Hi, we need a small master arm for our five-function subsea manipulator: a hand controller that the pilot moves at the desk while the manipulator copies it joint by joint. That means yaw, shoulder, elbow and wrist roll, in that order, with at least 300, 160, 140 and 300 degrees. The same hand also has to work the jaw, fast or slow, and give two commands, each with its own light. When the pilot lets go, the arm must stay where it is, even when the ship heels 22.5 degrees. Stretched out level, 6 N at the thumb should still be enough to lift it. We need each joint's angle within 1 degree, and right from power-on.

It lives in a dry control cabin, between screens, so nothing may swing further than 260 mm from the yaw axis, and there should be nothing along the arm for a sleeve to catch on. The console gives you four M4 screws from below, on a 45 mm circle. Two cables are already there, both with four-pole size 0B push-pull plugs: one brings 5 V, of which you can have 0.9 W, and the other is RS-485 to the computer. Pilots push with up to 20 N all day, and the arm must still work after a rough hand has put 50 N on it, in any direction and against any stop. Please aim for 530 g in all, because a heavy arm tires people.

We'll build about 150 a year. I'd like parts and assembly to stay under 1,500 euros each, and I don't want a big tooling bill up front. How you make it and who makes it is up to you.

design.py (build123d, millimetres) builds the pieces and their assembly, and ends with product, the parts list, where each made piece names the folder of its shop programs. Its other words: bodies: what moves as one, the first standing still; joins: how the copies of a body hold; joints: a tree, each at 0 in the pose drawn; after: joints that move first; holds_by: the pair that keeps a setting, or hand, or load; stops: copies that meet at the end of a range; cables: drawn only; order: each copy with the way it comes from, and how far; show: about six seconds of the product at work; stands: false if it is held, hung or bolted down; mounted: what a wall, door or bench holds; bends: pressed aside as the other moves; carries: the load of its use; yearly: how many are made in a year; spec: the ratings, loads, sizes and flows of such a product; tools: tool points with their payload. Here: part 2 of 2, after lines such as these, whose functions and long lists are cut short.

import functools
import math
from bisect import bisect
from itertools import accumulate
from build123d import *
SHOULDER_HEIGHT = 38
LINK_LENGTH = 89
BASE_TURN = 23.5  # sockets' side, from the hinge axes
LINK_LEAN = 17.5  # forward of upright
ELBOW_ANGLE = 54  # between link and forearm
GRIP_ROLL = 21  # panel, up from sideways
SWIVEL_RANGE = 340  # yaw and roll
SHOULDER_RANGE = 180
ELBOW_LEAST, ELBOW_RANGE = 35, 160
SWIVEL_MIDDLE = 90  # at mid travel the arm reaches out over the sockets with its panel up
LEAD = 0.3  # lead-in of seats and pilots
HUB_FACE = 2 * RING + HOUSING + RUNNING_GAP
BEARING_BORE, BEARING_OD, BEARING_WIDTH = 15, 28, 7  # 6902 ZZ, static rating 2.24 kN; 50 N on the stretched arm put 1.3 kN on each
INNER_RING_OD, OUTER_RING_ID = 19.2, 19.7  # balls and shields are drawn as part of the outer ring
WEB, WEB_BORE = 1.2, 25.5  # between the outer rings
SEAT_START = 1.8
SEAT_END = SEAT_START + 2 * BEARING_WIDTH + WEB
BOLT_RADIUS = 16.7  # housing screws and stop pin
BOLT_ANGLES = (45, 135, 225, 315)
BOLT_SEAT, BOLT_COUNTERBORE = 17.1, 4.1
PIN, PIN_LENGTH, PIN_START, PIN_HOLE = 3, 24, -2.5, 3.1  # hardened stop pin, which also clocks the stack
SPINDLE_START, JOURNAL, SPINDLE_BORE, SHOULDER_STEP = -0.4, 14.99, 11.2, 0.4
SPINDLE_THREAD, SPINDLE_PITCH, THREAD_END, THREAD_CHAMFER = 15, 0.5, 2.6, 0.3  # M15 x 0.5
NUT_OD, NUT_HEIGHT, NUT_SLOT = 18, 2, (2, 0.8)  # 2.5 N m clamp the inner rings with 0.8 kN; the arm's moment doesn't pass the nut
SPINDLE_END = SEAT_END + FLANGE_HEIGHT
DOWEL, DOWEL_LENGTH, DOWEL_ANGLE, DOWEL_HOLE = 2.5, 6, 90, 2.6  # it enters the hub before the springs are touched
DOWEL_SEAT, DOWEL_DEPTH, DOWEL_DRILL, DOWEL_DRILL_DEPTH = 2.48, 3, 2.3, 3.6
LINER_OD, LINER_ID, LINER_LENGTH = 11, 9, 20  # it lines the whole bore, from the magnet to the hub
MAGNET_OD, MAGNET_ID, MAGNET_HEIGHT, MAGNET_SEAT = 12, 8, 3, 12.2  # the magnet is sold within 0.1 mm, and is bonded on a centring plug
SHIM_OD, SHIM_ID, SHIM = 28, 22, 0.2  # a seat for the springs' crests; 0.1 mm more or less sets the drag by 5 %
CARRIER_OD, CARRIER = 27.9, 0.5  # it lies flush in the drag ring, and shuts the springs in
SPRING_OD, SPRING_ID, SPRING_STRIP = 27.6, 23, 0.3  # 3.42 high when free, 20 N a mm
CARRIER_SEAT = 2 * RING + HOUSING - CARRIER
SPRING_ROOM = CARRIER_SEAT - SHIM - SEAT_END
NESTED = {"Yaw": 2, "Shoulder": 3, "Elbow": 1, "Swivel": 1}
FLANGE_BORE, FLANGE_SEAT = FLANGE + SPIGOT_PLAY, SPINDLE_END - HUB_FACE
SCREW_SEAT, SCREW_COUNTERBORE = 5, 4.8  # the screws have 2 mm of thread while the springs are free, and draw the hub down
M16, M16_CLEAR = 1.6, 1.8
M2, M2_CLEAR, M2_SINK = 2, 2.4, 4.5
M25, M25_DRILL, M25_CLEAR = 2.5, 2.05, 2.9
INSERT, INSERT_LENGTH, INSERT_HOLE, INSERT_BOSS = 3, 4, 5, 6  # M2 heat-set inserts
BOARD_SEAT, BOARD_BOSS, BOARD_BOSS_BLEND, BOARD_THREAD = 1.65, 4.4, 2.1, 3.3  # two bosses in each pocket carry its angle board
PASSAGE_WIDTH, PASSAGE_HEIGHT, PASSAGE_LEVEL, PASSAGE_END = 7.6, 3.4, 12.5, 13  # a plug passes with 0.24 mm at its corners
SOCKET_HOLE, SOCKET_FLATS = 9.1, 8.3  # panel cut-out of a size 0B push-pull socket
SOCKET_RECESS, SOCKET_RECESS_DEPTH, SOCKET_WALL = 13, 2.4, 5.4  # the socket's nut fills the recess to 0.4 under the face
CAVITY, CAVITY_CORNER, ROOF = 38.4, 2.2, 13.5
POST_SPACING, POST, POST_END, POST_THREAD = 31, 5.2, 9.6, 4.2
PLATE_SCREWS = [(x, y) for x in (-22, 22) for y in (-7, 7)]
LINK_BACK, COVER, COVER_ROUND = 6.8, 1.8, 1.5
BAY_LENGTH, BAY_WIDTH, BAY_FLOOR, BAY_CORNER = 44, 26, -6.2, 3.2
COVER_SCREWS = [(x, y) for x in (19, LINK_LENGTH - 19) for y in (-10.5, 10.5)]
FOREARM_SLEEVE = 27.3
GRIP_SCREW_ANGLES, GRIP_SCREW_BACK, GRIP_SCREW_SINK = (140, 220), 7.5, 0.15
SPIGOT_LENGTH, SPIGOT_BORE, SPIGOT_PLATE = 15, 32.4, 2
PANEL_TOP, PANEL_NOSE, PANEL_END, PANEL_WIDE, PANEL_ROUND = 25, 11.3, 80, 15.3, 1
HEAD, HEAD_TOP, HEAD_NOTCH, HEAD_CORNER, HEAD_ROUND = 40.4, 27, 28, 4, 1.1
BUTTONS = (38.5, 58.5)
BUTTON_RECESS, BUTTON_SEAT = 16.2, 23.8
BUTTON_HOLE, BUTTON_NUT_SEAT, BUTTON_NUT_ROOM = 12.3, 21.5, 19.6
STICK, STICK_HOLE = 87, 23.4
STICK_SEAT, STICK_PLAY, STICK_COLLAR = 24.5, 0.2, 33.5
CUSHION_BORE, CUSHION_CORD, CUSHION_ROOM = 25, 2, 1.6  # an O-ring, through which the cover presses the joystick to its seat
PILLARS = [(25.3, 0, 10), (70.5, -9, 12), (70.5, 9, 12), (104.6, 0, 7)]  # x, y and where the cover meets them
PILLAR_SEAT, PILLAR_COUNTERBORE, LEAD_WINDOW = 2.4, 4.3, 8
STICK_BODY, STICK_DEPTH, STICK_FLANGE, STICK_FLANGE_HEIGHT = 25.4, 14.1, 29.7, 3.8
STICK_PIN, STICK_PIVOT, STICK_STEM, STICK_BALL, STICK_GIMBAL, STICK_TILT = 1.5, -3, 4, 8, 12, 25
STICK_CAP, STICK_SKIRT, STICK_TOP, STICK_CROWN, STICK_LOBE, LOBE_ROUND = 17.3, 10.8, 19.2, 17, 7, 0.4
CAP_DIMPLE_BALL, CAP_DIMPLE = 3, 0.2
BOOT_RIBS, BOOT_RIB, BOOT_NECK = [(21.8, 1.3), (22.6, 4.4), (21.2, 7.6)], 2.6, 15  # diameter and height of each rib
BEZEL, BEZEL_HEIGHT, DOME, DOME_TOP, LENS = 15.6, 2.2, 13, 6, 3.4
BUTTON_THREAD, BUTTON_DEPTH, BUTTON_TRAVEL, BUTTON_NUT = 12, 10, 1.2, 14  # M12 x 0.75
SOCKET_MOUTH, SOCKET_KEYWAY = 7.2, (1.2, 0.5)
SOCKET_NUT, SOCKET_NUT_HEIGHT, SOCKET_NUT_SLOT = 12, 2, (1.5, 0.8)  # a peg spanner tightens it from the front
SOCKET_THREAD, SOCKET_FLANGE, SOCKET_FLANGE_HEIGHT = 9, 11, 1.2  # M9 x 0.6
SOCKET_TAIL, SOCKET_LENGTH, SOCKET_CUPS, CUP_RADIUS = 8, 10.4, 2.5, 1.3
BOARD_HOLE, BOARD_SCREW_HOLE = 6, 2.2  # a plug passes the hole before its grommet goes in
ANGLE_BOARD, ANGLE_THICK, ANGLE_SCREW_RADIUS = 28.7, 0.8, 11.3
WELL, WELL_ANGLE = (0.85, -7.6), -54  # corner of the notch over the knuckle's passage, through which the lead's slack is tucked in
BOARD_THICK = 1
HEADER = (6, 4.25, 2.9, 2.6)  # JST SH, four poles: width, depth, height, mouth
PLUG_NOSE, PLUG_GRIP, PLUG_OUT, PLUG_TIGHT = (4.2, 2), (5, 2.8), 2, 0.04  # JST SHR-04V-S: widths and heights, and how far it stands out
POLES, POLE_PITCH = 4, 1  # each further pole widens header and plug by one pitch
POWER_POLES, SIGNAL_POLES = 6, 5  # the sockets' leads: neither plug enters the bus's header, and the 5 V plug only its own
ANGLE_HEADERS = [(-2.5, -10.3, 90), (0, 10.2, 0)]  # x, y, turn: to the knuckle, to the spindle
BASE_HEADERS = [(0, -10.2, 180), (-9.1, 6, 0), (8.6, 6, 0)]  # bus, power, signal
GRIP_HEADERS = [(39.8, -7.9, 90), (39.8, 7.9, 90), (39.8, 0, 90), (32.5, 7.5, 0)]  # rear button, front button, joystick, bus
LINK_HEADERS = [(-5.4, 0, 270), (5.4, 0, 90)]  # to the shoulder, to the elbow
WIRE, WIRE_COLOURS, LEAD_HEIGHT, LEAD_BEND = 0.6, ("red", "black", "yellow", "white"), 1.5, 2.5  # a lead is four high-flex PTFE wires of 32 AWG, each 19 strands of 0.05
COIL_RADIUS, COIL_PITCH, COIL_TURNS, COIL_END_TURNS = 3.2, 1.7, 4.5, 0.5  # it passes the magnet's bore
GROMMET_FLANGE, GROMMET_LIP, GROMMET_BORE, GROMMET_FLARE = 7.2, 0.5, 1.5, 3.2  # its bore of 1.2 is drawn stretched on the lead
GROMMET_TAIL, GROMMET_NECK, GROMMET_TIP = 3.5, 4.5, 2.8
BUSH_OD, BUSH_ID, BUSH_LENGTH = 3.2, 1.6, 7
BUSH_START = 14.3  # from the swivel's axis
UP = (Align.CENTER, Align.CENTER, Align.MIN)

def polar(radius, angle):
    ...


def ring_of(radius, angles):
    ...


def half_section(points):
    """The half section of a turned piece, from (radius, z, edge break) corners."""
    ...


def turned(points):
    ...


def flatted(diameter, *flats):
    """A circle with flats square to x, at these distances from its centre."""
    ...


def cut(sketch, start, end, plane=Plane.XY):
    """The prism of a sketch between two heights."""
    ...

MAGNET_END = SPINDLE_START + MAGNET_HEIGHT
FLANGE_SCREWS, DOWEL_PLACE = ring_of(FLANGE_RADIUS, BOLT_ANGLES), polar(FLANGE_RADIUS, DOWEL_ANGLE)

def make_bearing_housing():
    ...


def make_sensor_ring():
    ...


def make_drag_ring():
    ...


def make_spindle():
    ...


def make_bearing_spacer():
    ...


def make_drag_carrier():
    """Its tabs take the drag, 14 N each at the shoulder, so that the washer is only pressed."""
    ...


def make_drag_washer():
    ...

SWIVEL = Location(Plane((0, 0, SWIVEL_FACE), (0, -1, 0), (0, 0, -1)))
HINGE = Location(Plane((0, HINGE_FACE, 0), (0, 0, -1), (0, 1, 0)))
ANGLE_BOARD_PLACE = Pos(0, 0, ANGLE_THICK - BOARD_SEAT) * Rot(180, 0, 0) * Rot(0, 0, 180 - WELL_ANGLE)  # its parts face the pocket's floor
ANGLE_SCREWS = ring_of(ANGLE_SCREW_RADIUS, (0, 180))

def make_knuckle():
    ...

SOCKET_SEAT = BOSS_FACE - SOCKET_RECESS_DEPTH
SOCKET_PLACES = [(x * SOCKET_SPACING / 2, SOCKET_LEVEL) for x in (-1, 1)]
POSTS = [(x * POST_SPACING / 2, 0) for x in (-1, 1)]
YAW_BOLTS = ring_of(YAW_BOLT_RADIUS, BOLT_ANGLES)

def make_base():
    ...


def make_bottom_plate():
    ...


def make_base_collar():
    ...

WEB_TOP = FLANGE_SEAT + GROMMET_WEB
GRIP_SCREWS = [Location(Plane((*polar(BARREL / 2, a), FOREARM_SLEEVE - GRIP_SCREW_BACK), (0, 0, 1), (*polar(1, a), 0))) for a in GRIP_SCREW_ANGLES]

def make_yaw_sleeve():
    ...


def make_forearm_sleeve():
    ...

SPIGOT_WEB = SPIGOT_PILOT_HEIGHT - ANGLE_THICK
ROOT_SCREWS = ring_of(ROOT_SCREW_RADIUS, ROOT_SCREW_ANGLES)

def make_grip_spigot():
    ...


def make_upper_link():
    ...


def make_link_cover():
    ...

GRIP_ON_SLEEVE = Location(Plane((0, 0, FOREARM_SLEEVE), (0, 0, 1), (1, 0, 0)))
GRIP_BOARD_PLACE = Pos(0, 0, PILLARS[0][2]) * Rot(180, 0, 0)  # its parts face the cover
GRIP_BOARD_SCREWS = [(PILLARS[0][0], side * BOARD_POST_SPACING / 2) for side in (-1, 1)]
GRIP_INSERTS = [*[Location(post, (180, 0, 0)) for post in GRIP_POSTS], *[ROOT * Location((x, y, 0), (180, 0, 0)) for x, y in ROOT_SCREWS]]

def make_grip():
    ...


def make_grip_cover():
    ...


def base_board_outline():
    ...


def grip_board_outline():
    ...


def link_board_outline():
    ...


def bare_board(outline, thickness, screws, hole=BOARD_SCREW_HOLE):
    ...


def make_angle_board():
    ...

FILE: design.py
def make_base_board():
    return bare_board(base_board_outline(), BOARD_THICK, POSTS)


def make_grip_board():
    return bare_board(grip_board_outline(), BOARD_THICK, GRIP_BOARD_SCREWS)


def make_link_board():
    with BuildPart() as board:
        extrude(link_board_outline(), amount=BOARD_THICK)
    return board.part


# Bought parts


def plain_ring(outer, inner, height):
    return turned([(inner / 2, 0), (outer / 2, 0), (outer / 2, height), (inner / 2, height)])


def make_inner_ring():
    return turned([(BEARING_BORE / 2, 0, 0.3), (INNER_RING_OD / 2, 0), (INNER_RING_OD / 2, BEARING_WIDTH), (BEARING_BORE / 2, BEARING_WIDTH, 0.3)])


def make_outer_ring():
    return turned([(OUTER_RING_ID / 2, 0), (BEARING_OD / 2, 0, 0.3), (BEARING_OD / 2, BEARING_WIDTH, 0.3), (OUTER_RING_ID / 2, BEARING_WIDTH)])


def make_pin(diameter, length):
    return turned([(0, 0), (diameter / 2, 0, diameter / 10), (diameter / 2, length, diameter / 10), (0, length)])


def make_ring_magnet():
    return turned([(MAGNET_ID / 2, 0), (MAGNET_OD / 2, 0, 0.2), (MAGNET_OD / 2, MAGNET_HEIGHT, 0.2), (MAGNET_ID / 2, MAGNET_HEIGHT)])


def make_shim():
    return plain_ring(SHIM_OD, SHIM_ID, SHIM)


def make_spindle_liner():
    return plain_ring(LINER_OD, LINER_ID, LINER_LENGTH)


def make_lead_bush():
    return plain_ring(BUSH_OD, BUSH_ID, BUSH_LENGTH)


def make_lead_grommet():
    """Its groove lies on z = 0, its tail points to -z, and the lead bends out of its flared mouth."""
    hole, flange, top = BOARD_HOLE / 2, GROMMET_FLANGE / 2, ANGLE_THICK + GROMMET_LIP
    return turned([(GROMMET_BORE / 2, -GROMMET_TAIL), (GROMMET_TIP / 2, -GROMMET_TAIL), (GROMMET_NECK / 2, -GROMMET_LIP), (flange, -GROMMET_LIP), (flange, 0), (hole, 0),
                   (hole, ANGLE_THICK), (flange, ANGLE_THICK), (flange, top), (GROMMET_FLARE / 2, top), (GROMMET_BORE / 2, ANGLE_THICK + LEAD_HEIGHT - LEAD_BEND)])


def make_insert():
    return turned([(M2 / 2, -INSERT_LENGTH), (INSERT / 2, -INSERT_LENGTH), (INSERT / 2, 0), (M2 / 2, 0)])


def make_cushion():
    with BuildPart() as cushion:
        Torus((CUSHION_BORE + CUSHION_CORD) / 2, CUSHION_CORD / 2)
    return cushion.part


def make_wave_spring(nested):
    """Three waves, pressed to the height at which this many, nested, fill their room."""
    wave = (SPRING_ROOM - nested * SPRING_STRIP) / 2
    rims = [Edge.make_spline([(*polar(d / 2, a), wave + wave * math.cos(math.radians(3 * a))) for a in range(0, 360, 10)], periodic=True) for d in (SPRING_ID, SPRING_OD)]
    with BuildPart() as spring:
        extrude(Face.make_surface_from_curves(*rims), amount=SPRING_STRIP, dir=(0, 0, 1))
    return spring.part


def hex_nut(thread, flats, height):
    with BuildPart() as nut:
        with BuildSketch():
            RegularPolygon(flats / 2, 6, major_radius=False)
            Circle(thread / 2, mode=Mode.SUBTRACT)
        extrude(amount=height)
        Cone(0.48 * flats + 1.73 * height, 0.48 * flats, height, align=UP, mode=Mode.INTERSECT)
    return nut.part


def socket_screw(head, key, floor):
    with BuildPart() as screw:
        revolve(half_section(head), Axis.Z)
        with BuildSketch(Plane.XY.offset(floor)):
            RegularPolygon(key / 2, 6, major_radius=False)
        extrude(amount=3, mode=Mode.SUBTRACT)
    return screw.part


def make_cap_screw(d, length):
    head, key = {1.6: (3, 1.5), 2: (3.8, 1.5), 2.5: (4.5, 2)}[d]  # ISO 4762
    return socket_screw([(0, -length), (d / 2, -length, 0.12 * d), (d / 2, 0), (head / 2, 0), (head / 2, d, 0.08 * d), (0, d)], key, 0.45 * d)


def make_countersunk_screw(length):
    return socket_screw([(0, -length), (M2 / 2, -length, 0.2), (M2 / 2, -1.24), (2.24, 0), (0, 0)], 1.3, -0.88)  # ISO 10642


def make_header(poles=POLES):
    width, depth, height, mouth = HEADER
    wider = (poles - POLES) * POLE_PITCH
    with BuildPart() as header:
        with Locations((0, -mouth, 0)):
            Box(width + wider, depth, height, align=(Align.CENTER, Align.MIN, Align.MIN))
        with Locations((0, -mouth, LEAD_HEIGHT)):
            Box(PLUG_NOSE[0] + wider - PLUG_TIGHT, 3, PLUG_NOSE[1] - PLUG_TIGHT, align=(Align.CENTER, Align.MIN, Align.CENTER), mode=Mode.SUBTRACT)
    return header.part


def make_plug(poles=POLES):
    wider = (poles - POLES) * POLE_PITCH
    with BuildPart() as plug:
        with Locations((0, -HEADER[3], LEAD_HEIGHT)):
            Box(PLUG_NOSE[0] + wider, 3, PLUG_NOSE[1], align=(Align.CENTER, Align.MIN, Align.CENTER))
            Box(PLUG_GRIP[0] + wider, PLUG_OUT, PLUG_GRIP[1], align=(Align.CENTER, Align.MAX, Align.CENTER))
    return plug.part


CUPS = ring_of(CUP_RADIUS, BOLT_ANGLES)


def make_socket():
    """Size 0B push-pull socket with four contacts."""
    back, floor = -SOCKET_WALL - SOCKET_FLANGE_HEIGHT, SOCKET_NUT_HEIGHT - 7
    with BuildPart() as socket:
        add(cut(flatted(SOCKET_THREAD, -SOCKET_FLATS / 2 + 0.05, SOCKET_FLATS / 2 - 0.05), -SOCKET_WALL, SOCKET_NUT_HEIGHT))
        add(cut(flatted(SOCKET_FLANGE), back, -SOCKET_WALL))
        add(cut(flatted(SOCKET_TAIL), -SOCKET_LENGTH, back))
        with BuildSketch(Plane.XY.offset(floor)):
            Circle(SOCKET_MOUTH / 2)
            Rectangle(SOCKET_KEYWAY[0], SOCKET_MOUTH / 2 + SOCKET_KEYWAY[1], align=(Align.CENTER, Align.MIN))
        extrude(amount=SOCKET_LENGTH, mode=Mode.SUBTRACT)
        with Locations((0, 0, floor)):
            Cylinder(2.5, 4, align=UP)
        with Locations(*[(x, y, floor + 4) for x, y in CUPS]):
            Hole(0.4, 3)
        with Locations(*[(x, y, -SOCKET_LENGTH - SOCKET_CUPS) for x, y in CUPS]):
            Cylinder(0.5, SOCKET_CUPS, align=UP)
    return socket.part


def slotted_nut(thread, diameter, height, slot):
    width, depth = slot
    with BuildPart() as nut:
        add(turned([(thread / 2, 0), (diameter / 2, 0), (diameter / 2, height, LEAD), (thread / 2, height)]))
        with Locations((0, 0, height)):
            Box(diameter, width, 2 * depth, mode=Mode.SUBTRACT)
    return nut.part


def make_joystick_body():
    with BuildPart() as body:
        revolve(half_section([(0, -STICK_DEPTH), (STICK_BODY / 2, -STICK_DEPTH, 0.4), (STICK_BODY / 2, -STICK_FLANGE_HEIGHT), (STICK_FLANGE / 2, -STICK_FLANGE_HEIGHT),
                              (STICK_FLANGE / 2, 0), (0, 0)]), Axis.Z)
        with Locations((0, 0, STICK_PIVOT)):
            Sphere(STICK_GIMBAL / 2 + 0.05, mode=Mode.SUBTRACT)
        with Locations((-STICK_FLANGE / 2, 0, -2.5)):
            Box(2 * STICK_PIN, STICK_PIN, STICK_PIN)
    return body.part


def make_joystick_gimbal():
    with BuildPart() as gimbal:
        with Locations((0, 0, STICK_PIVOT)):
            Sphere(STICK_GIMBAL / 2)
            Box(STICK_GIMBAL, STICK_GIMBAL, STICK_STEM, mode=Mode.INTERSECT)
            Sphere(STICK_BALL / 2 + 0.05, mode=Mode.SUBTRACT)
    return gimbal.part


def make_joystick_boot():
    with BuildPart() as boot:
        with BuildSketch(Plane.XZ):
            for diameter, height in BOOT_RIBS:
                with Locations((diameter / 2 - BOOT_RIB, height)):
                    SlotOverall(2 * BOOT_RIB, BOOT_RIB)
            Polygon((7.5, 0), (9.3, 0), (9.3, BOOT_RIBS[-1][1]), (BOOT_NECK / 2, BOOT_RIBS[-1][1]), (BOOT_NECK / 2, STICK_SKIRT), (6, STICK_SKIRT), (6, 7), (7.5, 6), align=None)
        revolve(axis=Axis.Z)
    return boot.part


def make_joystick_cap():
    rim = STICK_CAP / 2
    with BuildPart() as lobe:
        with BuildSketch(Plane.XZ):
            with BuildLine():
                dish = RadiusArc((3.5, STICK_CROWN - 0.3), (rim - 0.1, STICK_TOP + LOBE_ROUND), -12)
                Polyline(dish @ 1, (rim - 0.1, STICK_SKIRT + 1), (3.5, STICK_SKIRT + 1), dish @ 0)
            make_face()
        revolve(axis=Axis.Z)
        with BuildSketch():
            Polygon((2, -1.2), (rim, -STICK_LOBE / 2), (rim, STICK_LOBE / 2), (2, 1.2), align=None)
        extrude(amount=STICK_TOP + 1, mode=Mode.INTERSECT)
        fillet([e for e in lobe.edges() if e.center().Z > STICK_SKIRT + 2], LOBE_ROUND)
    with BuildPart() as cap:
        with BuildSketch(Plane.XZ):
            with BuildLine():
                crown = TangentArc((0, STICK_CROWN + 0.2), (rim, STICK_CROWN - 1.8), tangent=(1, 0))
                Polyline(crown @ 1, (rim, STICK_SKIRT), (STICK_STEM / 2, STICK_SKIRT), (STICK_STEM / 2, STICK_PIVOT), (0, STICK_PIVOT), crown @ 0)
            make_face()
        revolve(axis=Axis.Z)
        with PolarLocations(0, 4):
            add(lobe.part)
        with Locations((0, 0, STICK_PIVOT)):
            Sphere(STICK_BALL / 2)
        with Locations((0, 0, STICK_CROWN - CAP_DIMPLE + CAP_DIMPLE_BALL / 2)):
            Sphere(CAP_DIMPLE_BALL / 2, mode=Mode.SUBTRACT)
    return cap.part


def make_button_body():
    with BuildPart() as body:
        revolve(half_section([(0, -BUTTON_DEPTH), (BUTTON_THREAD / 2, -BUTTON_DEPTH, 0.4), (BUTTON_THREAD / 2, 0), (BEZEL / 2, 0), (BEZEL / 2, BEZEL_HEIGHT),
                              (DOME / 2 + 0.1, BEZEL_HEIGHT), (DOME / 2 + 0.1, 0.4), (4.05, 0.4), (4.05, -4 - BUTTON_TRAVEL), (0, -4 - BUTTON_TRAVEL)]), Axis.Z)
        fillet(body.edges().group_by(Axis.Z)[-1].sort_by(SortBy.RADIUS)[-1], 1)
    return body.part


def make_button_dome():
    with BuildPart() as dome:
        with BuildSketch(Plane.XZ):
            with BuildLine():
                crown = TangentArc((0, DOME_TOP), (DOME / 2, BEZEL_HEIGHT), tangent=(1, 0))
                Polyline(crown @ 1, (DOME / 2, 0.4 + BUTTON_TRAVEL), (4, 0.4 + BUTTON_TRAVEL), (4, -4), (0, -4), crown @ 0)
            make_face()
        revolve(axis=Axis.Z)
        with Locations((0, 0, DOME_TOP)):
            Hole(LENS / 2, 2)
    return dome.part


def make_button_lens():
    with BuildPart() as lens:
        with BuildSketch(Plane.XZ):
            with BuildLine():
                crown = TangentArc((0, DOME_TOP + 0.1), (LENS / 2, DOME_TOP - 0.15), tangent=(1, 0))
                Polyline(crown @ 1, (LENS / 2, DOME_TOP - 2), (0, DOME_TOP - 2), crown @ 0)
            make_face()
        revolve(axis=Axis.Z)
    return lens.part


# Where everything sits. The cartridges are counted from the base: yaw, shoulder, elbow, roll.

BASE = Rot(0, 0, -BASE_TURN)
COLUMN = Pos(0, 0, SHOULDER_HEIGHT)
FOREARM = COLUMN * Rot(0, -LINK_LEAN, 0) * Pos(0, 0, LINK_LENGTH) * Rot(0, ELBOW_ANGLE, 0)
JOINTS = [COLUMN * SWIVEL, COLUMN * HINGE, FOREARM * HINGE, FOREARM * SWIVEL]
SPINDLES = [joint * Rot(0, 0, turn) for joint, turn in zip(JOINTS, (BASE_TURN, 180 - LINK_LEAN, 180 - ELBOW_ANGLE, GRIP_ROLL))]
HUBS = [spindle * Pos(0, 0, HUB_FACE) for spindle in SPINDLES]
LINK = HUBS[1]
GRIP = HUBS[3] * GRIP_ON_SLEEVE
GRIP_SPIGOT = HUBS[3] * Pos(0, 0, FOREARM_SLEEVE)
ANGLE_BOARDS = [joint * ANGLE_BOARD_PLACE for joint in JOINTS]
BASE_BOARD_PLACE = BASE * Pos(0, 0, POST_END) * Rot(0, 180, 0)
LINK_BOARD_PLACE = LINK * Pos(LINK_LENGTH / 2, 0, BAY_FLOOR)
BOARDS = [*[(board, ANGLE_THICK, ANGLE_HEADERS) for board in ANGLE_BOARDS], (BASE_BOARD_PLACE, BOARD_THICK, BASE_HEADERS[:1]),
          (GRIP * GRIP_BOARD_PLACE, BOARD_THICK, GRIP_HEADERS), (LINK_BOARD_PLACE, BOARD_THICK, LINK_HEADERS), (BASE_BOARD_PLACE, BOARD_THICK, BASE_HEADERS[1:])]
PLUGS = [board * Pos(x, y, thick) * Rot(0, 0, turn) for board, thick, places in BOARDS for x, y, turn in places]
*PLAIN_PLUGS, POWER_PLUG, SIGNAL_PLUG = PLUGS
GROMMETS = [*ANGLE_BOARDS, BASE_BOARD_PLACE * Pos(0, 0, (BOARD_THICK - ANGLE_THICK) / 2), GRIP_SPIGOT * Pos(0, 0, SPIGOT_WEB), *[hub * Pos(0, 0, FLANGE_SEAT) for hub in HUBS]]
SOCKETS = [BASE * Pos(x, -SOCKET_SEAT, z) * Rot(90, 0, 0) for x, z in SOCKET_PLACES]
JOYSTICK = GRIP * Pos(STICK, 0, STICK_SEAT)
BUTTON_PLACES = [GRIP * Pos(x, 0, BUTTON_SEAT) for x in BUTTONS]
LINK_HALVES = [LINK, LINK * Pos(LINK_LENGTH, 0, 0) * Rot(0, 0, 180)]
BUSHES = [knuckle * Pos(0, BUSH_START, PASSAGE_LEVEL) * Rot(-90, 0, 0) for knuckle in (COLUMN, FOREARM)]
FLIP = Rot(180, 0, 0)

if __name__ == "__main__":
    housing, sensor_ring, drag_ring, spindle, spacer = make_bearing_housing(), make_sensor_ring(), make_drag_ring(), make_spindle(), make_bearing_spacer()
    knuckle, drag_carrier, drag_washer, angle_board = make_knuckle(), make_drag_carrier(), make_drag_washer(), make_angle_board()
    inner_ring, outer_ring, magnet, shim, insert = make_inner_ring(), make_outer_ring(), make_ring_magnet(), make_shim(), make_insert()
    stop_pin, dowel = make_pin(PIN, PIN_LENGTH), make_pin(DOWEL, DOWEL_LENGTH)
    liner, lead_bush, grommet = make_spindle_liner(), make_lead_bush(), make_lead_grommet()
    yaw_spring, shoulder_spring, elbow_spring, swivel_spring = (make_wave_spring(nested) for nested in NESTED.values())
    spindle_nut, socket_nut = slotted_nut(SPINDLE_THREAD, NUT_OD, NUT_HEIGHT, NUT_SLOT), slotted_nut(SOCKET_THREAD, SOCKET_NUT, SOCKET_NUT_HEIGHT, SOCKET_NUT_SLOT)
    housing_screw, hub_screw, column_screw, grip_screw = make_cap_screw(M2, 20), make_cap_screw(M25, 6), make_cap_screw(M25, 10), make_cap_screw(M2, 6)
    sensor_screw, board_screw, cover_screw = make_cap_screw(M16, 3), make_cap_screw(M2, 4), make_countersunk_screw(6)
    header, plug, socket, button_nut = make_header(), make_plug(), make_socket(), hex_nut(BUTTON_THREAD, BUTTON_NUT, 2)
    button_body, button_dome, button_lens = make_button_body(), make_button_dome(), make_button_lens()

    bearing_places = [joint * Pos(0, 0, z) for joint in JOINTS for z in (SEAT_START, SEAT_END - BEARING_WIDTH)]
    assembly = Compound(children=[
        BASE * make_base(),  # Base-1
        BASE * make_bottom_plate(),  # Bottom plate-1
        BASE * make_base_collar(),  # Base collar-1
        HUBS[0] * make_yaw_sleeve(),  # Yaw sleeve-1
        *[place * knuckle for place in (COLUMN, FOREARM)],  # Knuckle
        LINK * make_upper_link(),  # Upper link-1
        LINK * Pos(0, 0, LINK_BACK) * make_link_cover(),  # Link cover-1
        HUBS[3] * make_forearm_sleeve(),  # Forearm sleeve-1
        GRIP_SPIGOT * make_grip_spigot(),  # Grip spigot-1
        GRIP * make_grip(),  # Grip-1
        GRIP * make_grip_cover(),  # Grip cover-1
        *[joint * sensor_ring for joint in JOINTS],  # Sensor ring
        *[joint * housing for joint in JOINTS],  # Bearing housing
        *[joint * drag_ring for joint in JOINTS],  # Drag ring
        *[place * spindle for place in SPINDLES],  # Spindle
        *[joint * Pos(0, 0, SEAT_START + BEARING_WIDTH) * spacer for joint in JOINTS],  # Bearing spacer
        *[joint * Pos(0, 0, CARRIER_SEAT) * drag_carrier for joint in JOINTS],  # Drag carrier
        *[joint * Pos(0, 0, CARRIER_SEAT + CARRIER) * drag_washer for joint in JOINTS],  # Drag washer
        *[place * angle_board for place in ANGLE_BOARDS],  # Angle board
        BASE_BOARD_PLACE * make_base_board(),  # Base board-1
        GRIP * GRIP_BOARD_PLACE * make_grip_board(),  # Grip board-1
        LINK_BOARD_PLACE * make_link_board(),  # Link board-1
        *[place * outer_ring for place in bearing_places],  # Bearing outer ring
        *[place * inner_ring for place in bearing_places],  # Bearing inner ring
        *[place * Pos(0, 0, SPINDLE_START) * magnet for place in SPINDLES],  # Ring magnet
        *[place * Pos(0, 0, MAGNET_END) * liner for place in SPINDLES],  # Spindle liner
        *[place * lead_bush for place in BUSHES],  # Lead bush
        *[place * grommet for place in GROMMETS],  # Lead grommet
        *[joint * Pos(BOLT_RADIUS, 0, PIN_START) * stop_pin for joint in JOINTS],  # Stop pin
        *[place * Pos(*DOWEL_PLACE, SPINDLE_END - DOWEL_DEPTH) * dowel for place in SPINDLES],  # Hub dowel
        *[JOINTS[0] * Pos(0, 0, SEAT_END + n * SPRING_STRIP) * yaw_spring for n in range(NESTED["Yaw"])],  # Yaw wave spring
        *[JOINTS[1] * Pos(0, 0, SEAT_END + n * SPRING_STRIP) * shoulder_spring for n in range(NESTED["Shoulder"])],  # Shoulder wave spring
        JOINTS[2] * Pos(0, 0, SEAT_END) * elbow_spring,  # Elbow wave spring-1
        JOINTS[3] * Pos(0, 0, SEAT_END) * swivel_spring,  # Swivel wave spring-1
        *[joint * Pos(0, 0, SEAT_END + SPRING_ROOM) * shim for joint in JOINTS],  # Shim
        *[place * Pos(0, 0, SEAT_START) * FLIP * spindle_nut for place in SPINDLES],  # Spindle nut
        *[hub * Pos(x, y, SCREW_SEAT) * hub_screw for hub in HUBS for x, y in FLANGE_SCREWS],  # Hub screw
        *[joint * Pos(x, y, BOLT_SEAT) * housing_screw for joint in JOINTS for x, y in ring_of(BOLT_RADIUS, BOLT_ANGLES)],  # Housing screw
        *[board * Pos(x, y, 0) * FLIP * sensor_screw for board in ANGLE_BOARDS for x, y in ANGLE_SCREWS],  # Sensor screw
        *[BASE * Pos(x, y, ROOF) * FLIP * column_screw for x, y in YAW_BOLTS],  # Column screw
        *[BASE_BOARD_PLACE * Pos(x, y, BOARD_THICK) * board_screw for x, y in POSTS],  # Board screw
        *[GRIP * GRIP_BOARD_PLACE * Pos(x, y, BOARD_THICK) * board_screw for x, y in GRIP_BOARD_SCREWS],  # Board screw
        *[BASE * Pos(x, y, 0) * FLIP * cover_screw for x, y in PLATE_SCREWS],  # Countersunk screw
        *[LINK * Pos(x, y, LINK_BACK + COVER) * cover_screw for x, y in COVER_SCREWS],  # Countersunk screw
        *[HUBS[3] * place * Pos(0, 0, -GRIP_SCREW_SINK) * cover_screw for place in GRIP_SCREWS],  # Countersunk screw
        *[GRIP * Pos(x, y, z - PILLAR_SEAT) * FLIP * grip_screw for x, y, z in PILLARS],  # Grip screw
        *[GRIP_SPIGOT * Pos(x, y, -SPIGOT_PLATE) * FLIP * grip_screw for x, y in ROOT_SCREWS],  # Grip screw
        *[GRIP * place * insert for place in GRIP_INSERTS],  # Insert
        *[place * header for place in PLAIN_PLUGS],  # Header
        *[place * plug for place in PLAIN_PLUGS],  # Plug
        POWER_PLUG * make_header(POWER_POLES),  # Power header-1
        POWER_PLUG * make_plug(POWER_POLES),  # Power plug-1
        SIGNAL_PLUG * make_header(SIGNAL_POLES),  # Signal header-1
        SIGNAL_PLUG * make_plug(SIGNAL_POLES),  # Signal plug-1
        *[place * socket for place in SOCKETS],  # Socket
        *[place * socket_nut for place in SOCKETS],  # Socket nut
        JOYSTICK * make_joystick_body(),  # Joystick body-1
        JOYSTICK * make_joystick_boot(),  # Joystick boot-1
        JOYSTICK * make_joystick_gimbal(),  # Joystick gimbal-1
        JOYSTICK * make_joystick_cap(),  # Joystick cap-1
        JOYSTICK * Pos(0, 0, -STICK_FLANGE_HEIGHT - CUSHION_ROOM / 2) * make_cushion(),  # Cushion-1
        *[place * button_body for place in BUTTON_PLACES],  # Button body
        *[place * button_dome for place in BUTTON_PLACES],  # Button dome
        *[place * button_lens for place in BUTTON_PLACES],  # Button lens
        *[GRIP * Pos(x, 0, BUTTON_NUT_SEAT) * FLIP * button_nut for x in BUTTONS],  # Button nut
    ])


def point(place, *at):
    return [round(v, 3) for v in (place * Pos(*at)).position]


def way(place, *along):
    return [round(v, 5) for v in ((place * Pos(*along)).position - place.position).normalized()]


def copies(piece, *numbers):
    return [f"{piece}-{n}" for n in numbers]


def fixed_side(k):
    """What cartridge k adds to its knuckle's body."""
    pair = (2 * k - 1, 2 * k)
    return [*(f"{piece}-{k}" for piece in ("Sensor ring", "Bearing housing", "Drag ring", "Drag carrier", "Drag washer", "Shim", "Stop pin", "Angle board", "Lead grommet")), *SPRING_COPIES[k - 1],
            *copies("Bearing outer ring", *pair), *copies("Sensor screw", *pair), *copies("Header", *pair), *copies("Plug", *pair), *copies("Housing screw", *range(4 * k - 3, 4 * k + 1))]


def turning_side(k):
    """What cartridge k adds to its hub's body."""
    return [*(f"{piece}-{k}" for piece in ("Spindle", "Spindle liner", "Bearing spacer", "Ring magnet", "Spindle nut", "Hub dowel")), f"Lead grommet-{k + 6}",
            *copies("Bearing inner ring", 2 * k - 1, 2 * k), *copies("Hub screw", *range(4 * k - 3, 4 * k + 1))]


def put(names, place, along, travel):
    return {"put": [names] if isinstance(names, str) else names, "from": way(place, *along), "travel": travel}


def board_steps(board, place, numbers, plugs=()):
    return {"group": board, "steps": [{"put": [board]}, put([HEADER_COPIES[n - 1] for n in numbers], place, (0, 0, 1), 10), *plugs]}


def plug_steps(numbers):
    """Each plug is lowered in front of its socket, on the parts' side of the board, and pushed home."""
    return [{"put": [PLUG_COPIES[n - 1]], "path": [[4 * v for v in way(PLUGS[n - 1], 0, -1, 0)], [15 * v for v in way(PLUGS[n - 1], 0, 0, 1)]]} for n in numbers]


def grommet_step(n):
    return put(f"Lead grommet-{n}", GROMMETS[n - 1], (0, 0, 1), 8)


def cartridge_steps(k):
    """The spindle's nut is tightened on the bench, with the flange in a nest: no spring, board or lead is there yet."""
    joint, inner, outer, pair = JOINTS[k - 1], (0, 0, -1), (0, 0, 1), (2 * k - 1, 2 * k)
    return {"group": f"cartridge {k}", "steps": [
        {"put": [f"Bearing housing-{k}"]},
        put(f"Stop pin-{k}", joint, outer, 25),
        put([f"Bearing outer ring-{pair[0]}", f"Bearing inner ring-{pair[0]}"], joint, inner, 12),
        put(f"Bearing spacer-{k}", joint, outer, 16),
        put([f"Bearing outer ring-{pair[1]}", f"Bearing inner ring-{pair[1]}"], joint, outer, 12),
        {"group": f"spindle {k}", "steps": [{"put": [f"Spindle-{k}"]}, put(f"Hub dowel-{k}", joint, outer, 8)]},
        put(f"@spindle {k}", joint, outer, 25),
        put(f"Spindle nut-{k}", joint, inner, 8),
        put(f"Ring magnet-{k}", joint, inner, 8),
        put(f"Spindle liner-{k}", joint, outer, 25),
        put(f"Sensor ring-{k}", joint, inner, 10)]}


def sensor_steps(k):
    """Both leads are plugged while the board is held beside the knuckle, parts up; it is then turned over its slack and screwed in."""
    joint, outer, pair = JOINTS[k - 1], (0, 0, 1), (2 * k - 1, 2 * k)
    return [board_steps(f"Angle board-{k}", ANGLE_BOARDS[k - 1], pair, [*plug_steps(pair), grommet_step(k)]),
            put(f"@Angle board-{k}", joint, outer, 10), put(copies("Sensor screw", *pair), joint, outer, 8)]


def mount_steps(k):
    """The spindle lead's free plug and its coil drop into the spindle as the cartridge goes on."""
    joint, outer = JOINTS[k - 1], (0, 0, 1)
    return [cartridge_steps(k), put(f"@cartridge {k}", joint, outer, 36), put(f"Drag ring-{k}", joint, outer, 20), put(copies("Housing screw", *range(4 * k - 3, 4 * k + 1)), joint, outer, 30)]


def knuckle_steps(n, swivel, hinge):
    """The knuckle's lead goes through the passage first, and hangs 45 mm or more out of each end of its bush."""
    return [{"put": [f"Knuckle-{n}"]}, put(f"Lead bush-{n}", JOINTS[hinge - 1], (0, 0, 1), 15), *sensor_steps(swivel), *sensor_steps(hinge), *mount_steps(swivel), *mount_steps(hinge)]


def hub_steps(k, hub):
    """With the joint's axis upright, the carrier's tabs enter their slots and the dowel the hub; the screws, beside the lead, then load the springs in turn."""
    joint, outer = JOINTS[k - 1], (0, 0, 1)
    return [*(put(name, joint, outer, 20) for name in (*SPRING_COPIES[k - 1], f"Shim-{k}")),
            {"group": f"drag plate {k}", "steps": [{"put": [f"Drag carrier-{k}"]}, put(f"Drag washer-{k}", joint, outer, 5)]}, put(f"@drag plate {k}", joint, outer, 20),
            put(hub, joint, outer, 25), put(copies("Hub screw", *range(4 * k - 3, 4 * k + 1)), joint, outer, 35), put(f"Lead grommet-{k + 6}", joint, outer, 35)]


def via(body, place, at, along):
    return [body, point(place, *at), way(place, *along)]


def back(points):
    return [[body, at, [-v for v in along]] for body, at, along in points[::-1]]


def run(body, place, points):
    return [via(body, place, at, along) for at, along in points]


def from_plug(body, n):
    return via(body, PLUGS[n - 1], (0, -HEADER[3] - PLUG_OUT, LEAD_HEIGHT), (0, -1, 0))


def through_grommet(body, n, board, thick, side=1):
    """From a board's plug over to its middle, and out through the grommet's tail."""
    top = thick + LEAD_HEIGHT
    return [from_plug(body, n), *run(body, board, [((0, side * LEAD_BEND, top), (0, -side, 0)), ((0, 0, top - LEAD_BEND), (0, 0, -1)), ((0, 0, -GROMMET_TAIL), (0, 0, -1))])]


def coil_point(turn):
    """The coil's middle line, from one grommet's tail to the other's: it leaves the axis in its first half turn, and comes back in its last."""
    start, end = ANGLE_THICK - BOARD_SEAT + GROMMET_TAIL, SPINDLE_END - GROMMET_TAIL
    share, off_middle = min(turn, COIL_TURNS - turn, COIL_END_TURNS) / COIL_END_TURNS, turn - COIL_TURNS / 2
    stretch = (end - start - COIL_TURNS * COIL_PITCH) / 2 * (1 - share) ** 2
    return Vector(*polar(COIL_RADIUS * math.sin(share * math.pi / 2) ** 1.5, 360 * turn), (start + end) / 2 + off_middle * COIL_PITCH + math.copysign(stretch, off_middle))


def through_joint(body, hub_body, k):
    """From angle board k through its grommet, the coil and the hub's grommet."""
    turns = [n / 8 for n in range(1, round(8 * COIL_TURNS))]
    return [*through_grommet(body, 2 * k, ANGLE_BOARDS[k - 1], ANGLE_THICK), *run(body, JOINTS[k - 1], [(coil_point(t), coil_point(t + 0.01) - coil_point(t - 0.01)) for t in turns]),
            *run(hub_body, HUBS[k - 1], [((0, 0, z), (0, 0, 1)) for z in (FLANGE_SEAT - GROMMET_TAIL, LEAD_LEVEL - LEAD_BEND)])]


def from_socket(place, n):
    """Each wire starts in its own solder cup, and the lead dips under the base board."""
    return lead(via("base", place, (0, 0, -SOCKET_LENGTH - SOCKET_CUPS), (0, 0, -1)), via("base", PLUGS[n - 1], (0, -HEADER[3] - PLUG_OUT - 8, LEAD_HEIGHT), (0, 1, 0)),
                *back([from_plug("base", n)]), cups=place)


def across_knuckle(body, knuckle, swivel, hinge):
    """From the swivel's board round its slack, along the passage, and round the hinge's slack to its board."""
    x, y = polar(PASSAGE_LEVEL, WELL_ANGLE)
    return [from_plug(body, 2 * swivel - 1), *run(body, ANGLE_BOARDS[swivel - 1], KNUCKLE_SLACK),
            *run(body, knuckle, [((0, at, PASSAGE_LEVEL), (0, 1, 0)) for at in (BUSH_START, BUSH_START + BUSH_LENGTH - 1)]),
            *back([from_plug(body, 2 * hinge - 1), *run(body, ANGLE_BOARDS[hinge - 1], [*KNUCKLE_SLACK[:-1], ((x, y + LEAD_BEND, SLACK_LEVEL), (0, -1, 0))])])]


def along_link(body, k, n):
    """Out of the hub's grommet, along the channel, and in one slack turn to the board in the link's bay."""
    return [*through_joint(body, "link", k), *run("link", LINK_HALVES[k - 2], [((LEAD_BEND, 0, LEAD_LEVEL), (1, 0, 0)), *BAY_LOOP]), *back([from_plug("link", n)])]


def to_button(x, side):
    """Up into a button's body; side is the angle from which the lead comes."""
    level, (u, v) = BUTTON_SEAT - BUTTON_DEPTH - LEAD_BEND, polar(1, side)
    return [via("grip", GRIP, (x + LEAD_BEND * u, LEAD_BEND * v, level), (-u, -v, 0)), via("grip", GRIP, (x, 0, level + LEAD_BEND), (0, 0, 1))]


def lead(*through, cups=None):
    """Four wires that lie side by side, in a square about the lead's middle line; at a socket they spread to its cups."""
    ways = [Vector(along) for *_, along in through]
    sides = [Vector(way(cups, 1, 0, 0)) if cups else Plane(origin=(0, 0, 0), z_dir=ways[0]).x_dir]
    for before, after in zip(ways, ways[1:]):
        bend = before.cross(after)
        sides.append(sides[-1].rotate(Axis((0, 0, 0), bend), before.get_angle(after)) if bend.length > 0.001 else sides[-1])
    spreads = [CUP_RADIUS if cups and k == 0 else 0.75 * WIRE for k in range(len(through))]
    return [{"d": WIRE, "finish": f"{colour} plastic",
             "through": [[body, [round(v, 3) for v in Vector(at) + (side * u + Vector(along).cross(side) * w) * spread], along] for (body, at, along), side, spread in zip(through, sides, spreads)]}
            for colour, (u, w) in zip(WIRE_COLOURS, ring_of(1, BOLT_ANGLES))]


def made(folder, finish="black anodised", material="aluminium 6061-T6"):
    return {"folder": folder, "material": material, "finish": finish}


def thread(male, d, pitch, start, end):
    return [{"male": male, "d": d, "pitch": pitch, "from": [0, 0, start], "to": [0, 0, end]}]


SPRING_COPIES = [copies(f"{kind} wave spring", *range(1, count + 1)) for kind, count in NESTED.items()]
HUB_COPIES = ["Yaw sleeve-1", "Upper link-1", "Upper link-1", "Forearm sleeve-1"]
HEADER_COPIES, PLUG_COPIES = ([*copies(kind.title(), *range(1, len(PLAIN_PLUGS) + 1)), f"Power {kind}-1", f"Signal {kind}-1"] for kind in ("header", "plug"))
AXES = [  # name, on, moves, axis, range
    ("yaw", "base", "column", [0, 0, 1], [SWIVEL_MIDDLE - BASE_TURN + side * SWIVEL_RANGE / 2 for side in (-1, 1)]),
    ("shoulder", "column", "link", [0, 1, 0], [LINK_LEAN + side * SHOULDER_RANGE / 2 for side in (-1, 1)]),
    ("elbow", "link", "forearm", [0, 1, 0], [ELBOW_LEAST - ELBOW_ANGLE, ELBOW_LEAST + ELBOW_RANGE - ELBOW_ANGLE]),
    ("roll", "forearm", "grip", way(JOINTS[3], 0, 0, 1), [SWIVEL_MIDDLE - GRIP_ROLL + side * SWIVEL_RANGE / 2 for side in (-1, 1)]),
]
# No joint locks another: these poses only keep the grip off the desk and the column over a whole sweep
CLEAR_OF_DESK = {"yaw": {}, "shoulder": {"elbow": 180 - ELBOW_ANGLE}, "elbow": {"shoulder": 60}, "roll": {"elbow": 45}}
JOYSTICK_UNIT = "Hall-effect thumb joystick, two axes, 25 degrees, spring centred 3.1 N, castle cap, 3.3 V 11 mA"
BUTTON_UNIT = "domed panel push button 12 mm, momentary, 4 N, with LED 3.3 V 5 mA, four-wire lead"
SOCKET_UNIT = "push-pull panel socket size 0B, rear mounting, 4 pins, black chrome, 2 A, four-wire lead"
WAVE_SPRING = {"bought": "wave spring washer for bearing 6001, 27.6 x 23 x 0.3, 40 N", "material": "spring steel", "finish": "bright steel", "grams": 0.431, "flexible": True}
LEAD_LEVEL, SLACK_LEVEL = WEB_TOP + LEAD_HEIGHT, ANGLE_THICK + 2.1
KNUCKLE_SLACK = [  # a hairpin between each angle board's parts and the pocket's floor; drawn out, it lets the board be plugged in the hand
    ((x, y, SLACK_LEVEL), (u, v, 0)) for x, y, u, v in ((4.8, -7.5, 0, 1), (4.8, 6.5, 0, 1), (7.3, 9, 1, 0), (9.8, 6.5, 0, -1), (7.3, 0, 0, -1), (7.3, -6.5, 0, -1))]
SLEEVE_LOOP = [  # one turn over the hub's screws, in the yaw sleeve and in the forearm sleeve, gives the slack for plugging
    ((0, 0, 6.2), (0, 0, 1)), ((2.5, 0, 8.7), (1, 0, 0)), ((7.5, 4.5, 9), (0, 1, 0)), ((0, 9, 9.8), (-1, 0, 0)), ((-8.5, 0, 10.6), (0, -1, 0)),
    ((-4, -6.5, 11.5), (1, 0, 0)), ((0, -2.5, 12), (0, 1, 0)), ((0, 0, 14.5), (0, 0, 1))]
BAY_LOOP = [((15, 0, 5), (1, 0, 0)), ((22.5, 0, 5), (1, 0, 0)), ((30, 0, 4.5), (1, 0, 0)), ((34.5, 4.5, 3), (0, 1, 0)), ((30, 9, 1), (-1, 0, 0)), ((25.5, 4.5, -1.5), (0, -1, 0)),
            ((30, 0, -3.5), (1, 0, 0))]

product = {
    "name": "Five-function for a subsea manipulator",
    "yearly": 150,
    "pieces": {
        "Base": made("base"),
        "Bottom plate": made("bottom_plate", material="aluminium 5052-H32"),
        "Base collar": made("base_collar"),
        "Yaw sleeve": made("yaw_sleeve"),
        "Knuckle": made("knuckle", "black paint", "aluminium 7075-T6"),  # not anodised, for its fatigue limit
        "Upper link": made("upper_link", "black paint", "aluminium 7075-T6"),  # hard-anodised only in the recesses where the linings rub
        "Link cover": made("link_cover"),
        "Forearm sleeve": made("forearm_sleeve"),
        "Grip spigot": made("grip_spigot"),
        "Grip": made("grip", "black paint", "PA12"),
        "Grip cover": made("grip_cover", "black paint", "PA12"),
        "Sensor ring": made("sensor_ring"),
        "Bearing housing": made("bearing_housing"),
        "Drag ring": made("drag_ring"),
        "Spindle": {**made("spindle"), "threads": thread(True, SPINDLE_THREAD, SPINDLE_PITCH, SPINDLE_START, THREAD_END)},
        "Bearing spacer": made("bearing_spacer", "aluminium"),
        "Drag carrier": made("drag_carrier", "stainless steel", "stainless steel 303"),
        "Drag washer": made("drag_washer", "brown plastic", "phenolic laminate"),  # a woven phenolic friction lining, friction 0.4 dry
        "Angle board": made("angle_board", "green plastic", "FR4"),
        "Base board": made("base_board", "green plastic", "FR4"),
        "Grip board": made("grip_board", "green plastic", "FR4"),
        "Link board": made("link_board", "green plastic", "FR4"),
        "Bearing outer ring": {"bought": "BEARING 6902", "grams": 10.7},
        "Bearing inner ring": {"bought": "BEARING 6902", "grams": 5.3},
        "Ring magnet": {"bought": "ring magnet 12 x 8 x 3, magnetised across, neodymium", "material": "neodymium magnet", "finish": "nickel", "grams": 1.41},
        "Spindle liner": {"bought": "nylon tube 11 x 9, 20 long, as a cable bush", "material": "PA6", "finish": "white plastic", "grams": 0.71},
        "Lead bush": {"bought": "silicone tube 3.2 x 1.6, 7 long, as a cable bush", "material": "silicone", "finish": "black rubber", "grams": 0.05},
        "Lead grommet": {"bought": "slit strain relief grommet for a 6 mm hole, 0.8 to 1 mm panel, bore 1.2", "material": "silicone", "finish": "black rubber", "grams": 0.09},
        "Stop pin": {"bought": "hardened dowel pin 3 m6 x 24, steel, ISO 8734", "material": "hardened steel, 60 HRC", "finish": "ground steel", "grams": 1.33},
        "Hub dowel": {"bought": "hardened dowel pin 2.5 m6 x 6, steel, ISO 8734", "material": "hardened steel, 60 HRC", "finish": "ground steel", "grams": 0.23},
        "Yaw wave spring": WAVE_SPRING,
        "Shoulder wave spring": WAVE_SPRING,
        "Elbow wave spring": WAVE_SPRING,
        "Swivel wave spring": WAVE_SPRING,
        "Shim": {"bought": "shim ring 22 x 28 x 0.2, stainless", "material": "stainless spring steel 301", "finish": "stainless steel", "grams": 0.37},
        "Spindle nut": {"bought": "slotted round panel nut M15x0.5, 18 wide, 2 thick, brass", "material": "brass", "finish": "brass", "grams": 1.3,
                        "threads": thread(False, SPINDLE_THREAD, SPINDLE_PITCH, 0, NUT_HEIGHT)},
        "Housing screw": {"bought": "ISO4762 M2x20"},
        "Hub screw": {"bought": "ISO4762 M2.5x6"},
        "Sensor screw": {"bought": "ISO4762 M1.6x3", "material": "stainless steel 316", "finish": "stainless steel"},  # A4, which leaves the magnet's field alone
        "Column screw": {"bought": "ISO4762 M2.5x10"},
        "Board screw": {"bought": "ISO4762 M2x4"},
        "Countersunk screw": {"bought": "ISO10642 M2x6", "finish": "blackened steel"},
        "Grip screw": {"bought": "ISO4762 M2x6", "finish": "blackened steel"},
        "Insert": {"bought": "INSERT M2x4"},
        "Header": {"bought": "JST SH board connector SM04B-SRSS-TB, 4 pins, keyed, 1 A", "material": "PA6", "finish": "#e8e0c8 plastic", "grams": 0.08},
        "Plug": {"bought": "JST SH plug SHR-04V-S, 4 pins, keyed, 1 A", "material": "PBT", "finish": "white plastic", "grams": 0.05},
        "Power header": {"bought": "JST SH board connector SM06B-SRSS-TB, 6 pins, keyed, 1 A", "material": "PA6", "finish": "#e8e0c8 plastic", "grams": 0.11},
        "Power plug": {"bought": "JST SH plug SHR-06V-S, 6 pins, keyed, 1 A", "material": "PBT", "finish": "white plastic", "grams": 0.07},
        "Signal header": {"bought": "JST SH board connector SM05B-SRSS-TB, 5 pins, keyed, 1 A", "material": "PA6", "finish": "#e8e0c8 plastic", "grams": 0.09},
        "Signal plug": {"bought": "JST SH plug SHR-05V-S, 5 pins, keyed, 1 A", "material": "PBT", "finish": "white plastic", "grams": 0.06},
        "Socket": {"bought": SOCKET_UNIT, "material": "brass", "finish": "blackened steel", "grams": 4.5, "threads": thread(True, SOCKET_THREAD, 0.6, SOCKET_NUT_HEIGHT, -SOCKET_WALL)},
        "Socket nut": {"bought": "slotted round panel nut M9x0.6, 12 wide, 2 thick, brass, black chrome", "material": "brass", "finish": "blackened steel", "grams": 0.8,
                       "threads": thread(False, SOCKET_THREAD, 0.6, 0, SOCKET_NUT_HEIGHT)},
        "Joystick body": {"bought": JOYSTICK_UNIT, "material": "PA6-GF30", "finish": "black plastic", "grams": 13},
        "Joystick boot": {"bought": JOYSTICK_UNIT, "material": "silicone", "finish": "black rubber", "grams": 2.2},
        "Joystick gimbal": {"bought": JOYSTICK_UNIT, "material": "PA6-GF30", "finish": "black plastic", "grams": 0.5},
        "Joystick cap": {"bought": JOYSTICK_UNIT, "material": "PA6-GF30", "finish": "black plastic", "grams": 2.5},
        "Cushion": {"bought": "ORING 25x2"},  # squeezed 20 % between the joystick's flange and the cover; it seals nothing
        "Button body": {"bought": BUTTON_UNIT, "material": "PA6-GF30", "finish": "black plastic", "grams": 2, "threads": thread(True, BUTTON_THREAD, 0.75, 0, -BUTTON_DEPTH)},
        "Button dome": {"bought": BUTTON_UNIT, "material": "PA6", "finish": "black plastic", "grams": 0.6},
        "Button lens": {"bought": BUTTON_UNIT, "material": "PC", "finish": "#a5dcf2 plastic", "grams": 0.02},
        "Button nut": {"bought": "thin panel nut M12x0.75, hexagon 14, 2 thick, brass", "material": "brass", "finish": "nickel", "grams": 0.9, "threads": thread(False, BUTTON_THREAD, 0.75, 0, 2)},
    },
    "bodies": {
        "base": ["Base-1", "Yaw sleeve-1", *turning_side(1)],
        "column": ["Knuckle-1", "Lead bush-1", *fixed_side(1), *fixed_side(2)],
        "link": ["Upper link-1", "Link cover-1", "Link board-1", *copies("Header", 14, 15), *copies("Plug", 14, 15), *turning_side(2), *turning_side(3), *copies("Countersunk screw", 5, 6, 7, 8)],
        "forearm": ["Knuckle-2", "Lead bush-2", *fixed_side(3), *fixed_side(4)],
        "grip": ["Forearm sleeve-1", "Grip spigot-1", "Lead grommet-6", "Grip-1", "Grip cover-1", "Grip board-1", "Joystick body-1", "Joystick boot-1", "Cushion-1", *turning_side(4), *copies("Countersunk screw", 9, 10),
                 *copies("Board screw", 3, 4), *copies("Grip screw", *range(1, 9)), *copies("Insert", *range(1, 11)), *copies("Header", 10, 11, 12, 13), *copies("Plug", 10, 11, 12, 13),
                 *copies("Button body", 1, 2), *copies("Button nut", 1, 2)],
        "gimbal": ["Joystick gimbal-1"],
        "thumb cap": ["Joystick cap-1"],
        "rear button": ["Button dome-1", "Button lens-1"],
        "front button": ["Button dome-2", "Button lens-2"],
    },
    # Every screw and nut that goes into metal is set with medium threadlocker.
    "joins": [
        *[[f"Bearing outer ring-{n}", f"Bearing housing-{(n + 1) // 2}", "glue"] for n in range(1, 9)],
        *[[f"{pin}-{k}", f"{host}-{k}", "press"] for pin, host in (("Stop pin", "Bearing housing"), ("Hub dowel", "Spindle")) for k in range(1, 5)],
        *[[f"Drag washer-{k}", f"Drag carrier-{k}", "glue"] for k in range(1, 5)],
        *[[f"{piece}-{k}", f"Spindle-{k}", "glue"] for piece in ("Spindle liner", "Ring magnet") for k in range(1, 5)],
        *[[f"Lead bush-{n}", f"Knuckle-{n}", "glue"] for n in (1, 2)],  # slid over the wires before they are crimped, and bedded with them in silicone
        *[[f"Insert-{n}", "Grip-1", "press"] for n in range(1, 11)],  # knurled, and melted in
        *[[header, f"Angle board-{(n + 1) // 2}" if n < 9 else "Grip board-1" if 9 < n < 14 else "Link board-1" if n in (14, 15) else "Base board-1", "solder"] for n, header in enumerate(HEADER_COPIES, 1)],
        *[[*pair, "press"] for pair in zip(PLUG_COPIES, HEADER_COPIES)],  # held by the connector's own friction lock
        ["Link board-1", "Upper link-1", "glue"],  # on double-sided tape
        *[[f"Button lens-{n}", f"Button dome-{n}", "press"] for n in (1, 2)],  # the button is sold with its lens in place
    ],
    "joints": [
        *[{"name": name, "type": "hinge", "on": on, "moves": moves, "at": point(JOINTS[k], 0, 0, SEAT_START + BEARING_WIDTH + WEB / 2), "axis": axis, "range": travel,
           "after": CLEAR_OF_DESK[name], "holds_by": [f"Drag washer-{k + 1}", HUB_COPIES[k]]} for k, (name, on, moves, axis, travel) in enumerate(AXES)],
        *[{"name": name, "type": "hinge", "on": on, "moves": moves, "at": point(JOYSTICK, 0, 0, STICK_PIVOT), "axis": way(GRIP, *axis), "range": [-STICK_TILT, STICK_TILT], "holds_by": "hand"}  # the unit's own spring centres it
          for name, on, moves, axis in (("stick across", "grip", "gimbal", (1, 0, 0)), ("stick along", "gimbal", "thumb cap", (0, 1, 0)))],
        *[{"name": name, "type": "slide", "on": "grip", "moves": name, "at": point(place, 0, 0, 0), "axis": way(place, 0, 0, -1), "range": [0, BUTTON_TRAVEL]}  # the unit's own spring returns it
          for name, place in zip(("rear button", "front button"), BUTTON_PLACES)],
    ],
    "stops": [{"joint": name, "at": end, "between": [f"Stop pin-{k + 1}", HUB_COPIES[k]]} for k, (name, *_, travel) in enumerate(AXES) for end in travel],
    "bends": [["Joystick boot-1", "Joystick cap-1"]],
    "tools": [{"on": "Grip-1", "at": point(GRIP, STICK, 0, HEAD_TOP), "payload_kg": 0}],
    # The arm is moved by hand: it has no motors, brakes or stop button.
    # 5 V, 112 mA at most, with a limiter at 145: power socket, lead, base board's fuse, surge diode and limiter, regulator.
    # 3.3 V, 112 mA at most: the base board's regulator feeds its RS-485 transceiver and one bus of four wires (3.3 V, ground, I2C data and clock).
    # The bus runs base board, yaw board, shoulder board, link board, elbow board, roll board, grip board; each angle board reads its own spindle's magnet.
    # Its Hall sensors are powered only for the reading, one board at a time, and the base board sends only between readings.
    # A sweep in the jig stores each sensor's gain and offset, each joint's zero, and the pull of the knuckle's other magnet (0.4 degrees at most), which the base board takes off by that joint's angle.
    # The grip board feeds and reads the joystick (supply, ground, X, Y) and both buttons (contact and light), each by its own lead.
    # Every four-pole plug has 3.3 V on pin 1, ground on pin 2 and signals on pins 3 and 4, so that a swapped lead shorts no supply.
    # RS-485 to the computer: the base board's transceiver and TVS array, lead, signal socket.
    # Both sockets' contacts 1 to 4 go to pins 2 to 5 of their plugs: ground on 1 and 2, and 5 V, or B and A, on 3 and 4, so that swapped cables reverse no supply.
    "cables": [
        *[wire for place, n in zip(SOCKETS, (17, 16)) for wire in from_socket(place, n)],
        *lead(*through_joint("column", "base", 1), *run("base", HUBS[0], SLEEVE_LOOP), *back(through_grommet("base", 9, BASE_BOARD_PLACE, BOARD_THICK, -1)[:-1])),
        *lead(*across_knuckle("column", COLUMN, 1, 2)),
        *lead(*along_link("column", 2, 14)),
        *lead(*along_link("forearm", 3, 15)),
        *lead(*across_knuckle("forearm", FOREARM, 4, 3)),
        *lead(*through_joint("forearm", "grip", 4), *run("grip", HUBS[3], SLEEVE_LOOP),
              *run("grip", GRIP, [((2, 0, 0), (1, 0, 0)), ((22, 5.3, 7), (1, 0, 0)), ((28.5, 5.3, 7.5), (1, 0, 0)), ((32.5, 1.3, 7.5), (0, -1, 0))]), *back([from_plug("grip", 13)])),
        *lead(from_plug("grip", 10), *run("grip", GRIP, [((48.8, 4, 9.4), (0, -2, 1)), ((44.4, 0, 11.3), (-1, 0, 0))]), *to_button(BUTTONS[0], 0)),
        *lead(from_plug("grip", 11), *to_button(BUTTONS[1], 215)),
        *lead(from_plug("grip", 12), via("grip", GRIP, (58, 0, 8.6), (1, 0, 0.1)), via("grip", JOYSTICK, (-STICK_BODY / 2, 0, -12.5), (1, 0, 0))),
    ],

    # Each plug comes crimped to its lead, and none is plugged blind: angle boards are plugged in the hand; a spindle lead's other plug passes spindle and hub,
    # and is plugged in the open base, link or grip.
    # Each controller is programmed at its test pads before its board goes in; an angle board then gets its joint's bus address, and is labelled with it.
    "order": [
        {"put": ["Base-1"]},
        *[{"put": [f"Socket-{n}"], "path": [[14 * v for v in way(BASE, 0, 1, 0)], [0, 0, -20]]} for n in (1, 2)],
        put(copies("Socket nut", 1, 2), BASE, (0, -1, 0), 8),
        put("Base collar-1", BASE, (0, 0, 1), 10),
        {"group": "forearm and link", "steps": [*knuckle_steps(2, 4, 3), *hub_steps(4, "Forearm sleeve-1"), *hub_steps(3, "Upper link-1")]},
        {"group": "arm", "steps": [
            *knuckle_steps(1, 1, 2), *hub_steps(1, "Yaw sleeve-1"), *hub_steps(2, "@forearm and link"),
            board_steps("Link board-1", LINK_BOARD_PLACE, (14, 15)),
            put("@Link board-1", LINK, (0, 0, 1), 20),
            *plug_steps((14, 15)),
            put("Link cover-1", LINK, (0, 0, 1), 10),
            put(copies("Countersunk screw", 5, 6, 7, 8), LINK, (0, 0, 1), 10)]},
        put("@arm", BASE, (0, 0, 1), 15),
        put(copies("Column screw", 1, 2, 3, 4), BASE, (0, 0, -1), 25),
        board_steps("Base board-1", BASE_BOARD_PLACE, (9, 16, 17)),
        put("@Base board-1", BASE, (0, 0, -1), 15),
        put(copies("Board screw", 1, 2), BASE, (0, 0, -1), 15),
        grommet_step(5),
        *plug_steps((9, 16, 17)),
        put("Bottom plate-1", BASE, (0, 0, -1), 10),
        put(copies("Countersunk screw", 1, 2, 3, 4), BASE, (0, 0, -1), 10),
        {"group": "grip", "steps": [
            {"put": ["Grip-1"]},
            *[put(f"Insert-{n + 1}", GRIP * place, (0, 0, 1), 35) for n, place in enumerate(GRIP_INSERTS)],
            put("Grip spigot-1", GRIP, (-1, 0, 0), 5),
            put(copies("Grip screw", 5, 6, 7, 8), GRIP, (-1, 0, 0), 25),
            *[step for n in (1, 2) for step in (put([f"Button body-{n}", f"Button dome-{n}", f"Button lens-{n}"], GRIP, (0, 0, 1), 20), put(f"Button nut-{n}", GRIP, (0, 0, -1), 45))],
            put(["Joystick body-1", "Joystick boot-1", "Joystick gimbal-1", "Joystick cap-1"], GRIP, (0, 0, -1), 50),
            put("Cushion-1", GRIP, (0, 0, -1), 30),
            board_steps("Grip board-1", GRIP * GRIP_BOARD_PLACE, (10, 11, 12, 13)),
            {"put": ["@Grip board-1"], "path": [[9 * v for v in way(GRIP, 0, 0, -1)], [16 * v for v in way(GRIP, 1, 0, 0)], [25 * v for v in way(GRIP, 0, 0, -1)]]},
            put(copies("Board screw", 3, 4), GRIP, (0, 0, -1), 35),
            *plug_steps((10, 11, 12))]},
        put("@grip", GRIP, (1, 0, 0), 20),
        *[put(f"Countersunk screw-{9 + n}", HUBS[3] * place, (0, 0, 1), 10) for n, place in enumerate(GRIP_SCREWS)],
        {"put": ["Lead grommet-6"], "path": [[8 * v for v in way(GRIP, 1, 0, 0)], [35 * v for v in way(GRIP, 1, 0, -0.8)]]},
        *plug_steps((13,)),
        put("Grip cover-1", GRIP, (0, 0, -1), 40),
        put(copies("Grip screw", 1, 2, 3, 4), GRIP, (0, 0, -1), 35),
    ],
    "show": [
        {"move": {"rear button": BUTTON_TRAVEL}, "seconds": 0.3},
        {"move": {"rear button": 0, "yaw": 65, "shoulder": 25, "elbow": 55, "roll": 69}, "seconds": 1.3},
        {"move": {"shoulder": -25, "elbow": 85, "stick along": STICK_TILT}, "seconds": 1.1},
        {"move": {"roll": 175, "stick along": 0, "stick across": STICK_TILT}, "seconds": 0.9},
        {"move": {"yaw": -40, "shoulder": 45, "elbow": 20, "roll": 69, "stick across": 0, "front button": BUTTON_TRAVEL}, "seconds": 1.4},
        {"move": {"yaw": 0, "shoulder": 0, "elbow": 0, "roll": 0, "front button": 0}, "seconds": 1},
    ],
    "stands": False,
    "mounted": ["Base-1"],
    "carries": [{"on": ["Grip-1"], "newtons": 20}],
    "spec": {
        "grams": 530,
        "volts": 5, "watts": 0.9, "mates": [["Base-1", "PCD 45"]],
        "loads": [{"on": "Grip-1", "newtons": 50, "way": [0, 1, 0], "at": point(GRIP, STICK, 0, PANEL_TOP)},  # a rough hand, sideways
                  *[{"joint": joint, "newton_metres": torque} for joint, torque in (("yaw", 10.6), ("shoulder", 10.6), ("elbow", 6.2))]],  # the same hand on the stretched arm, at the stops
    },
}
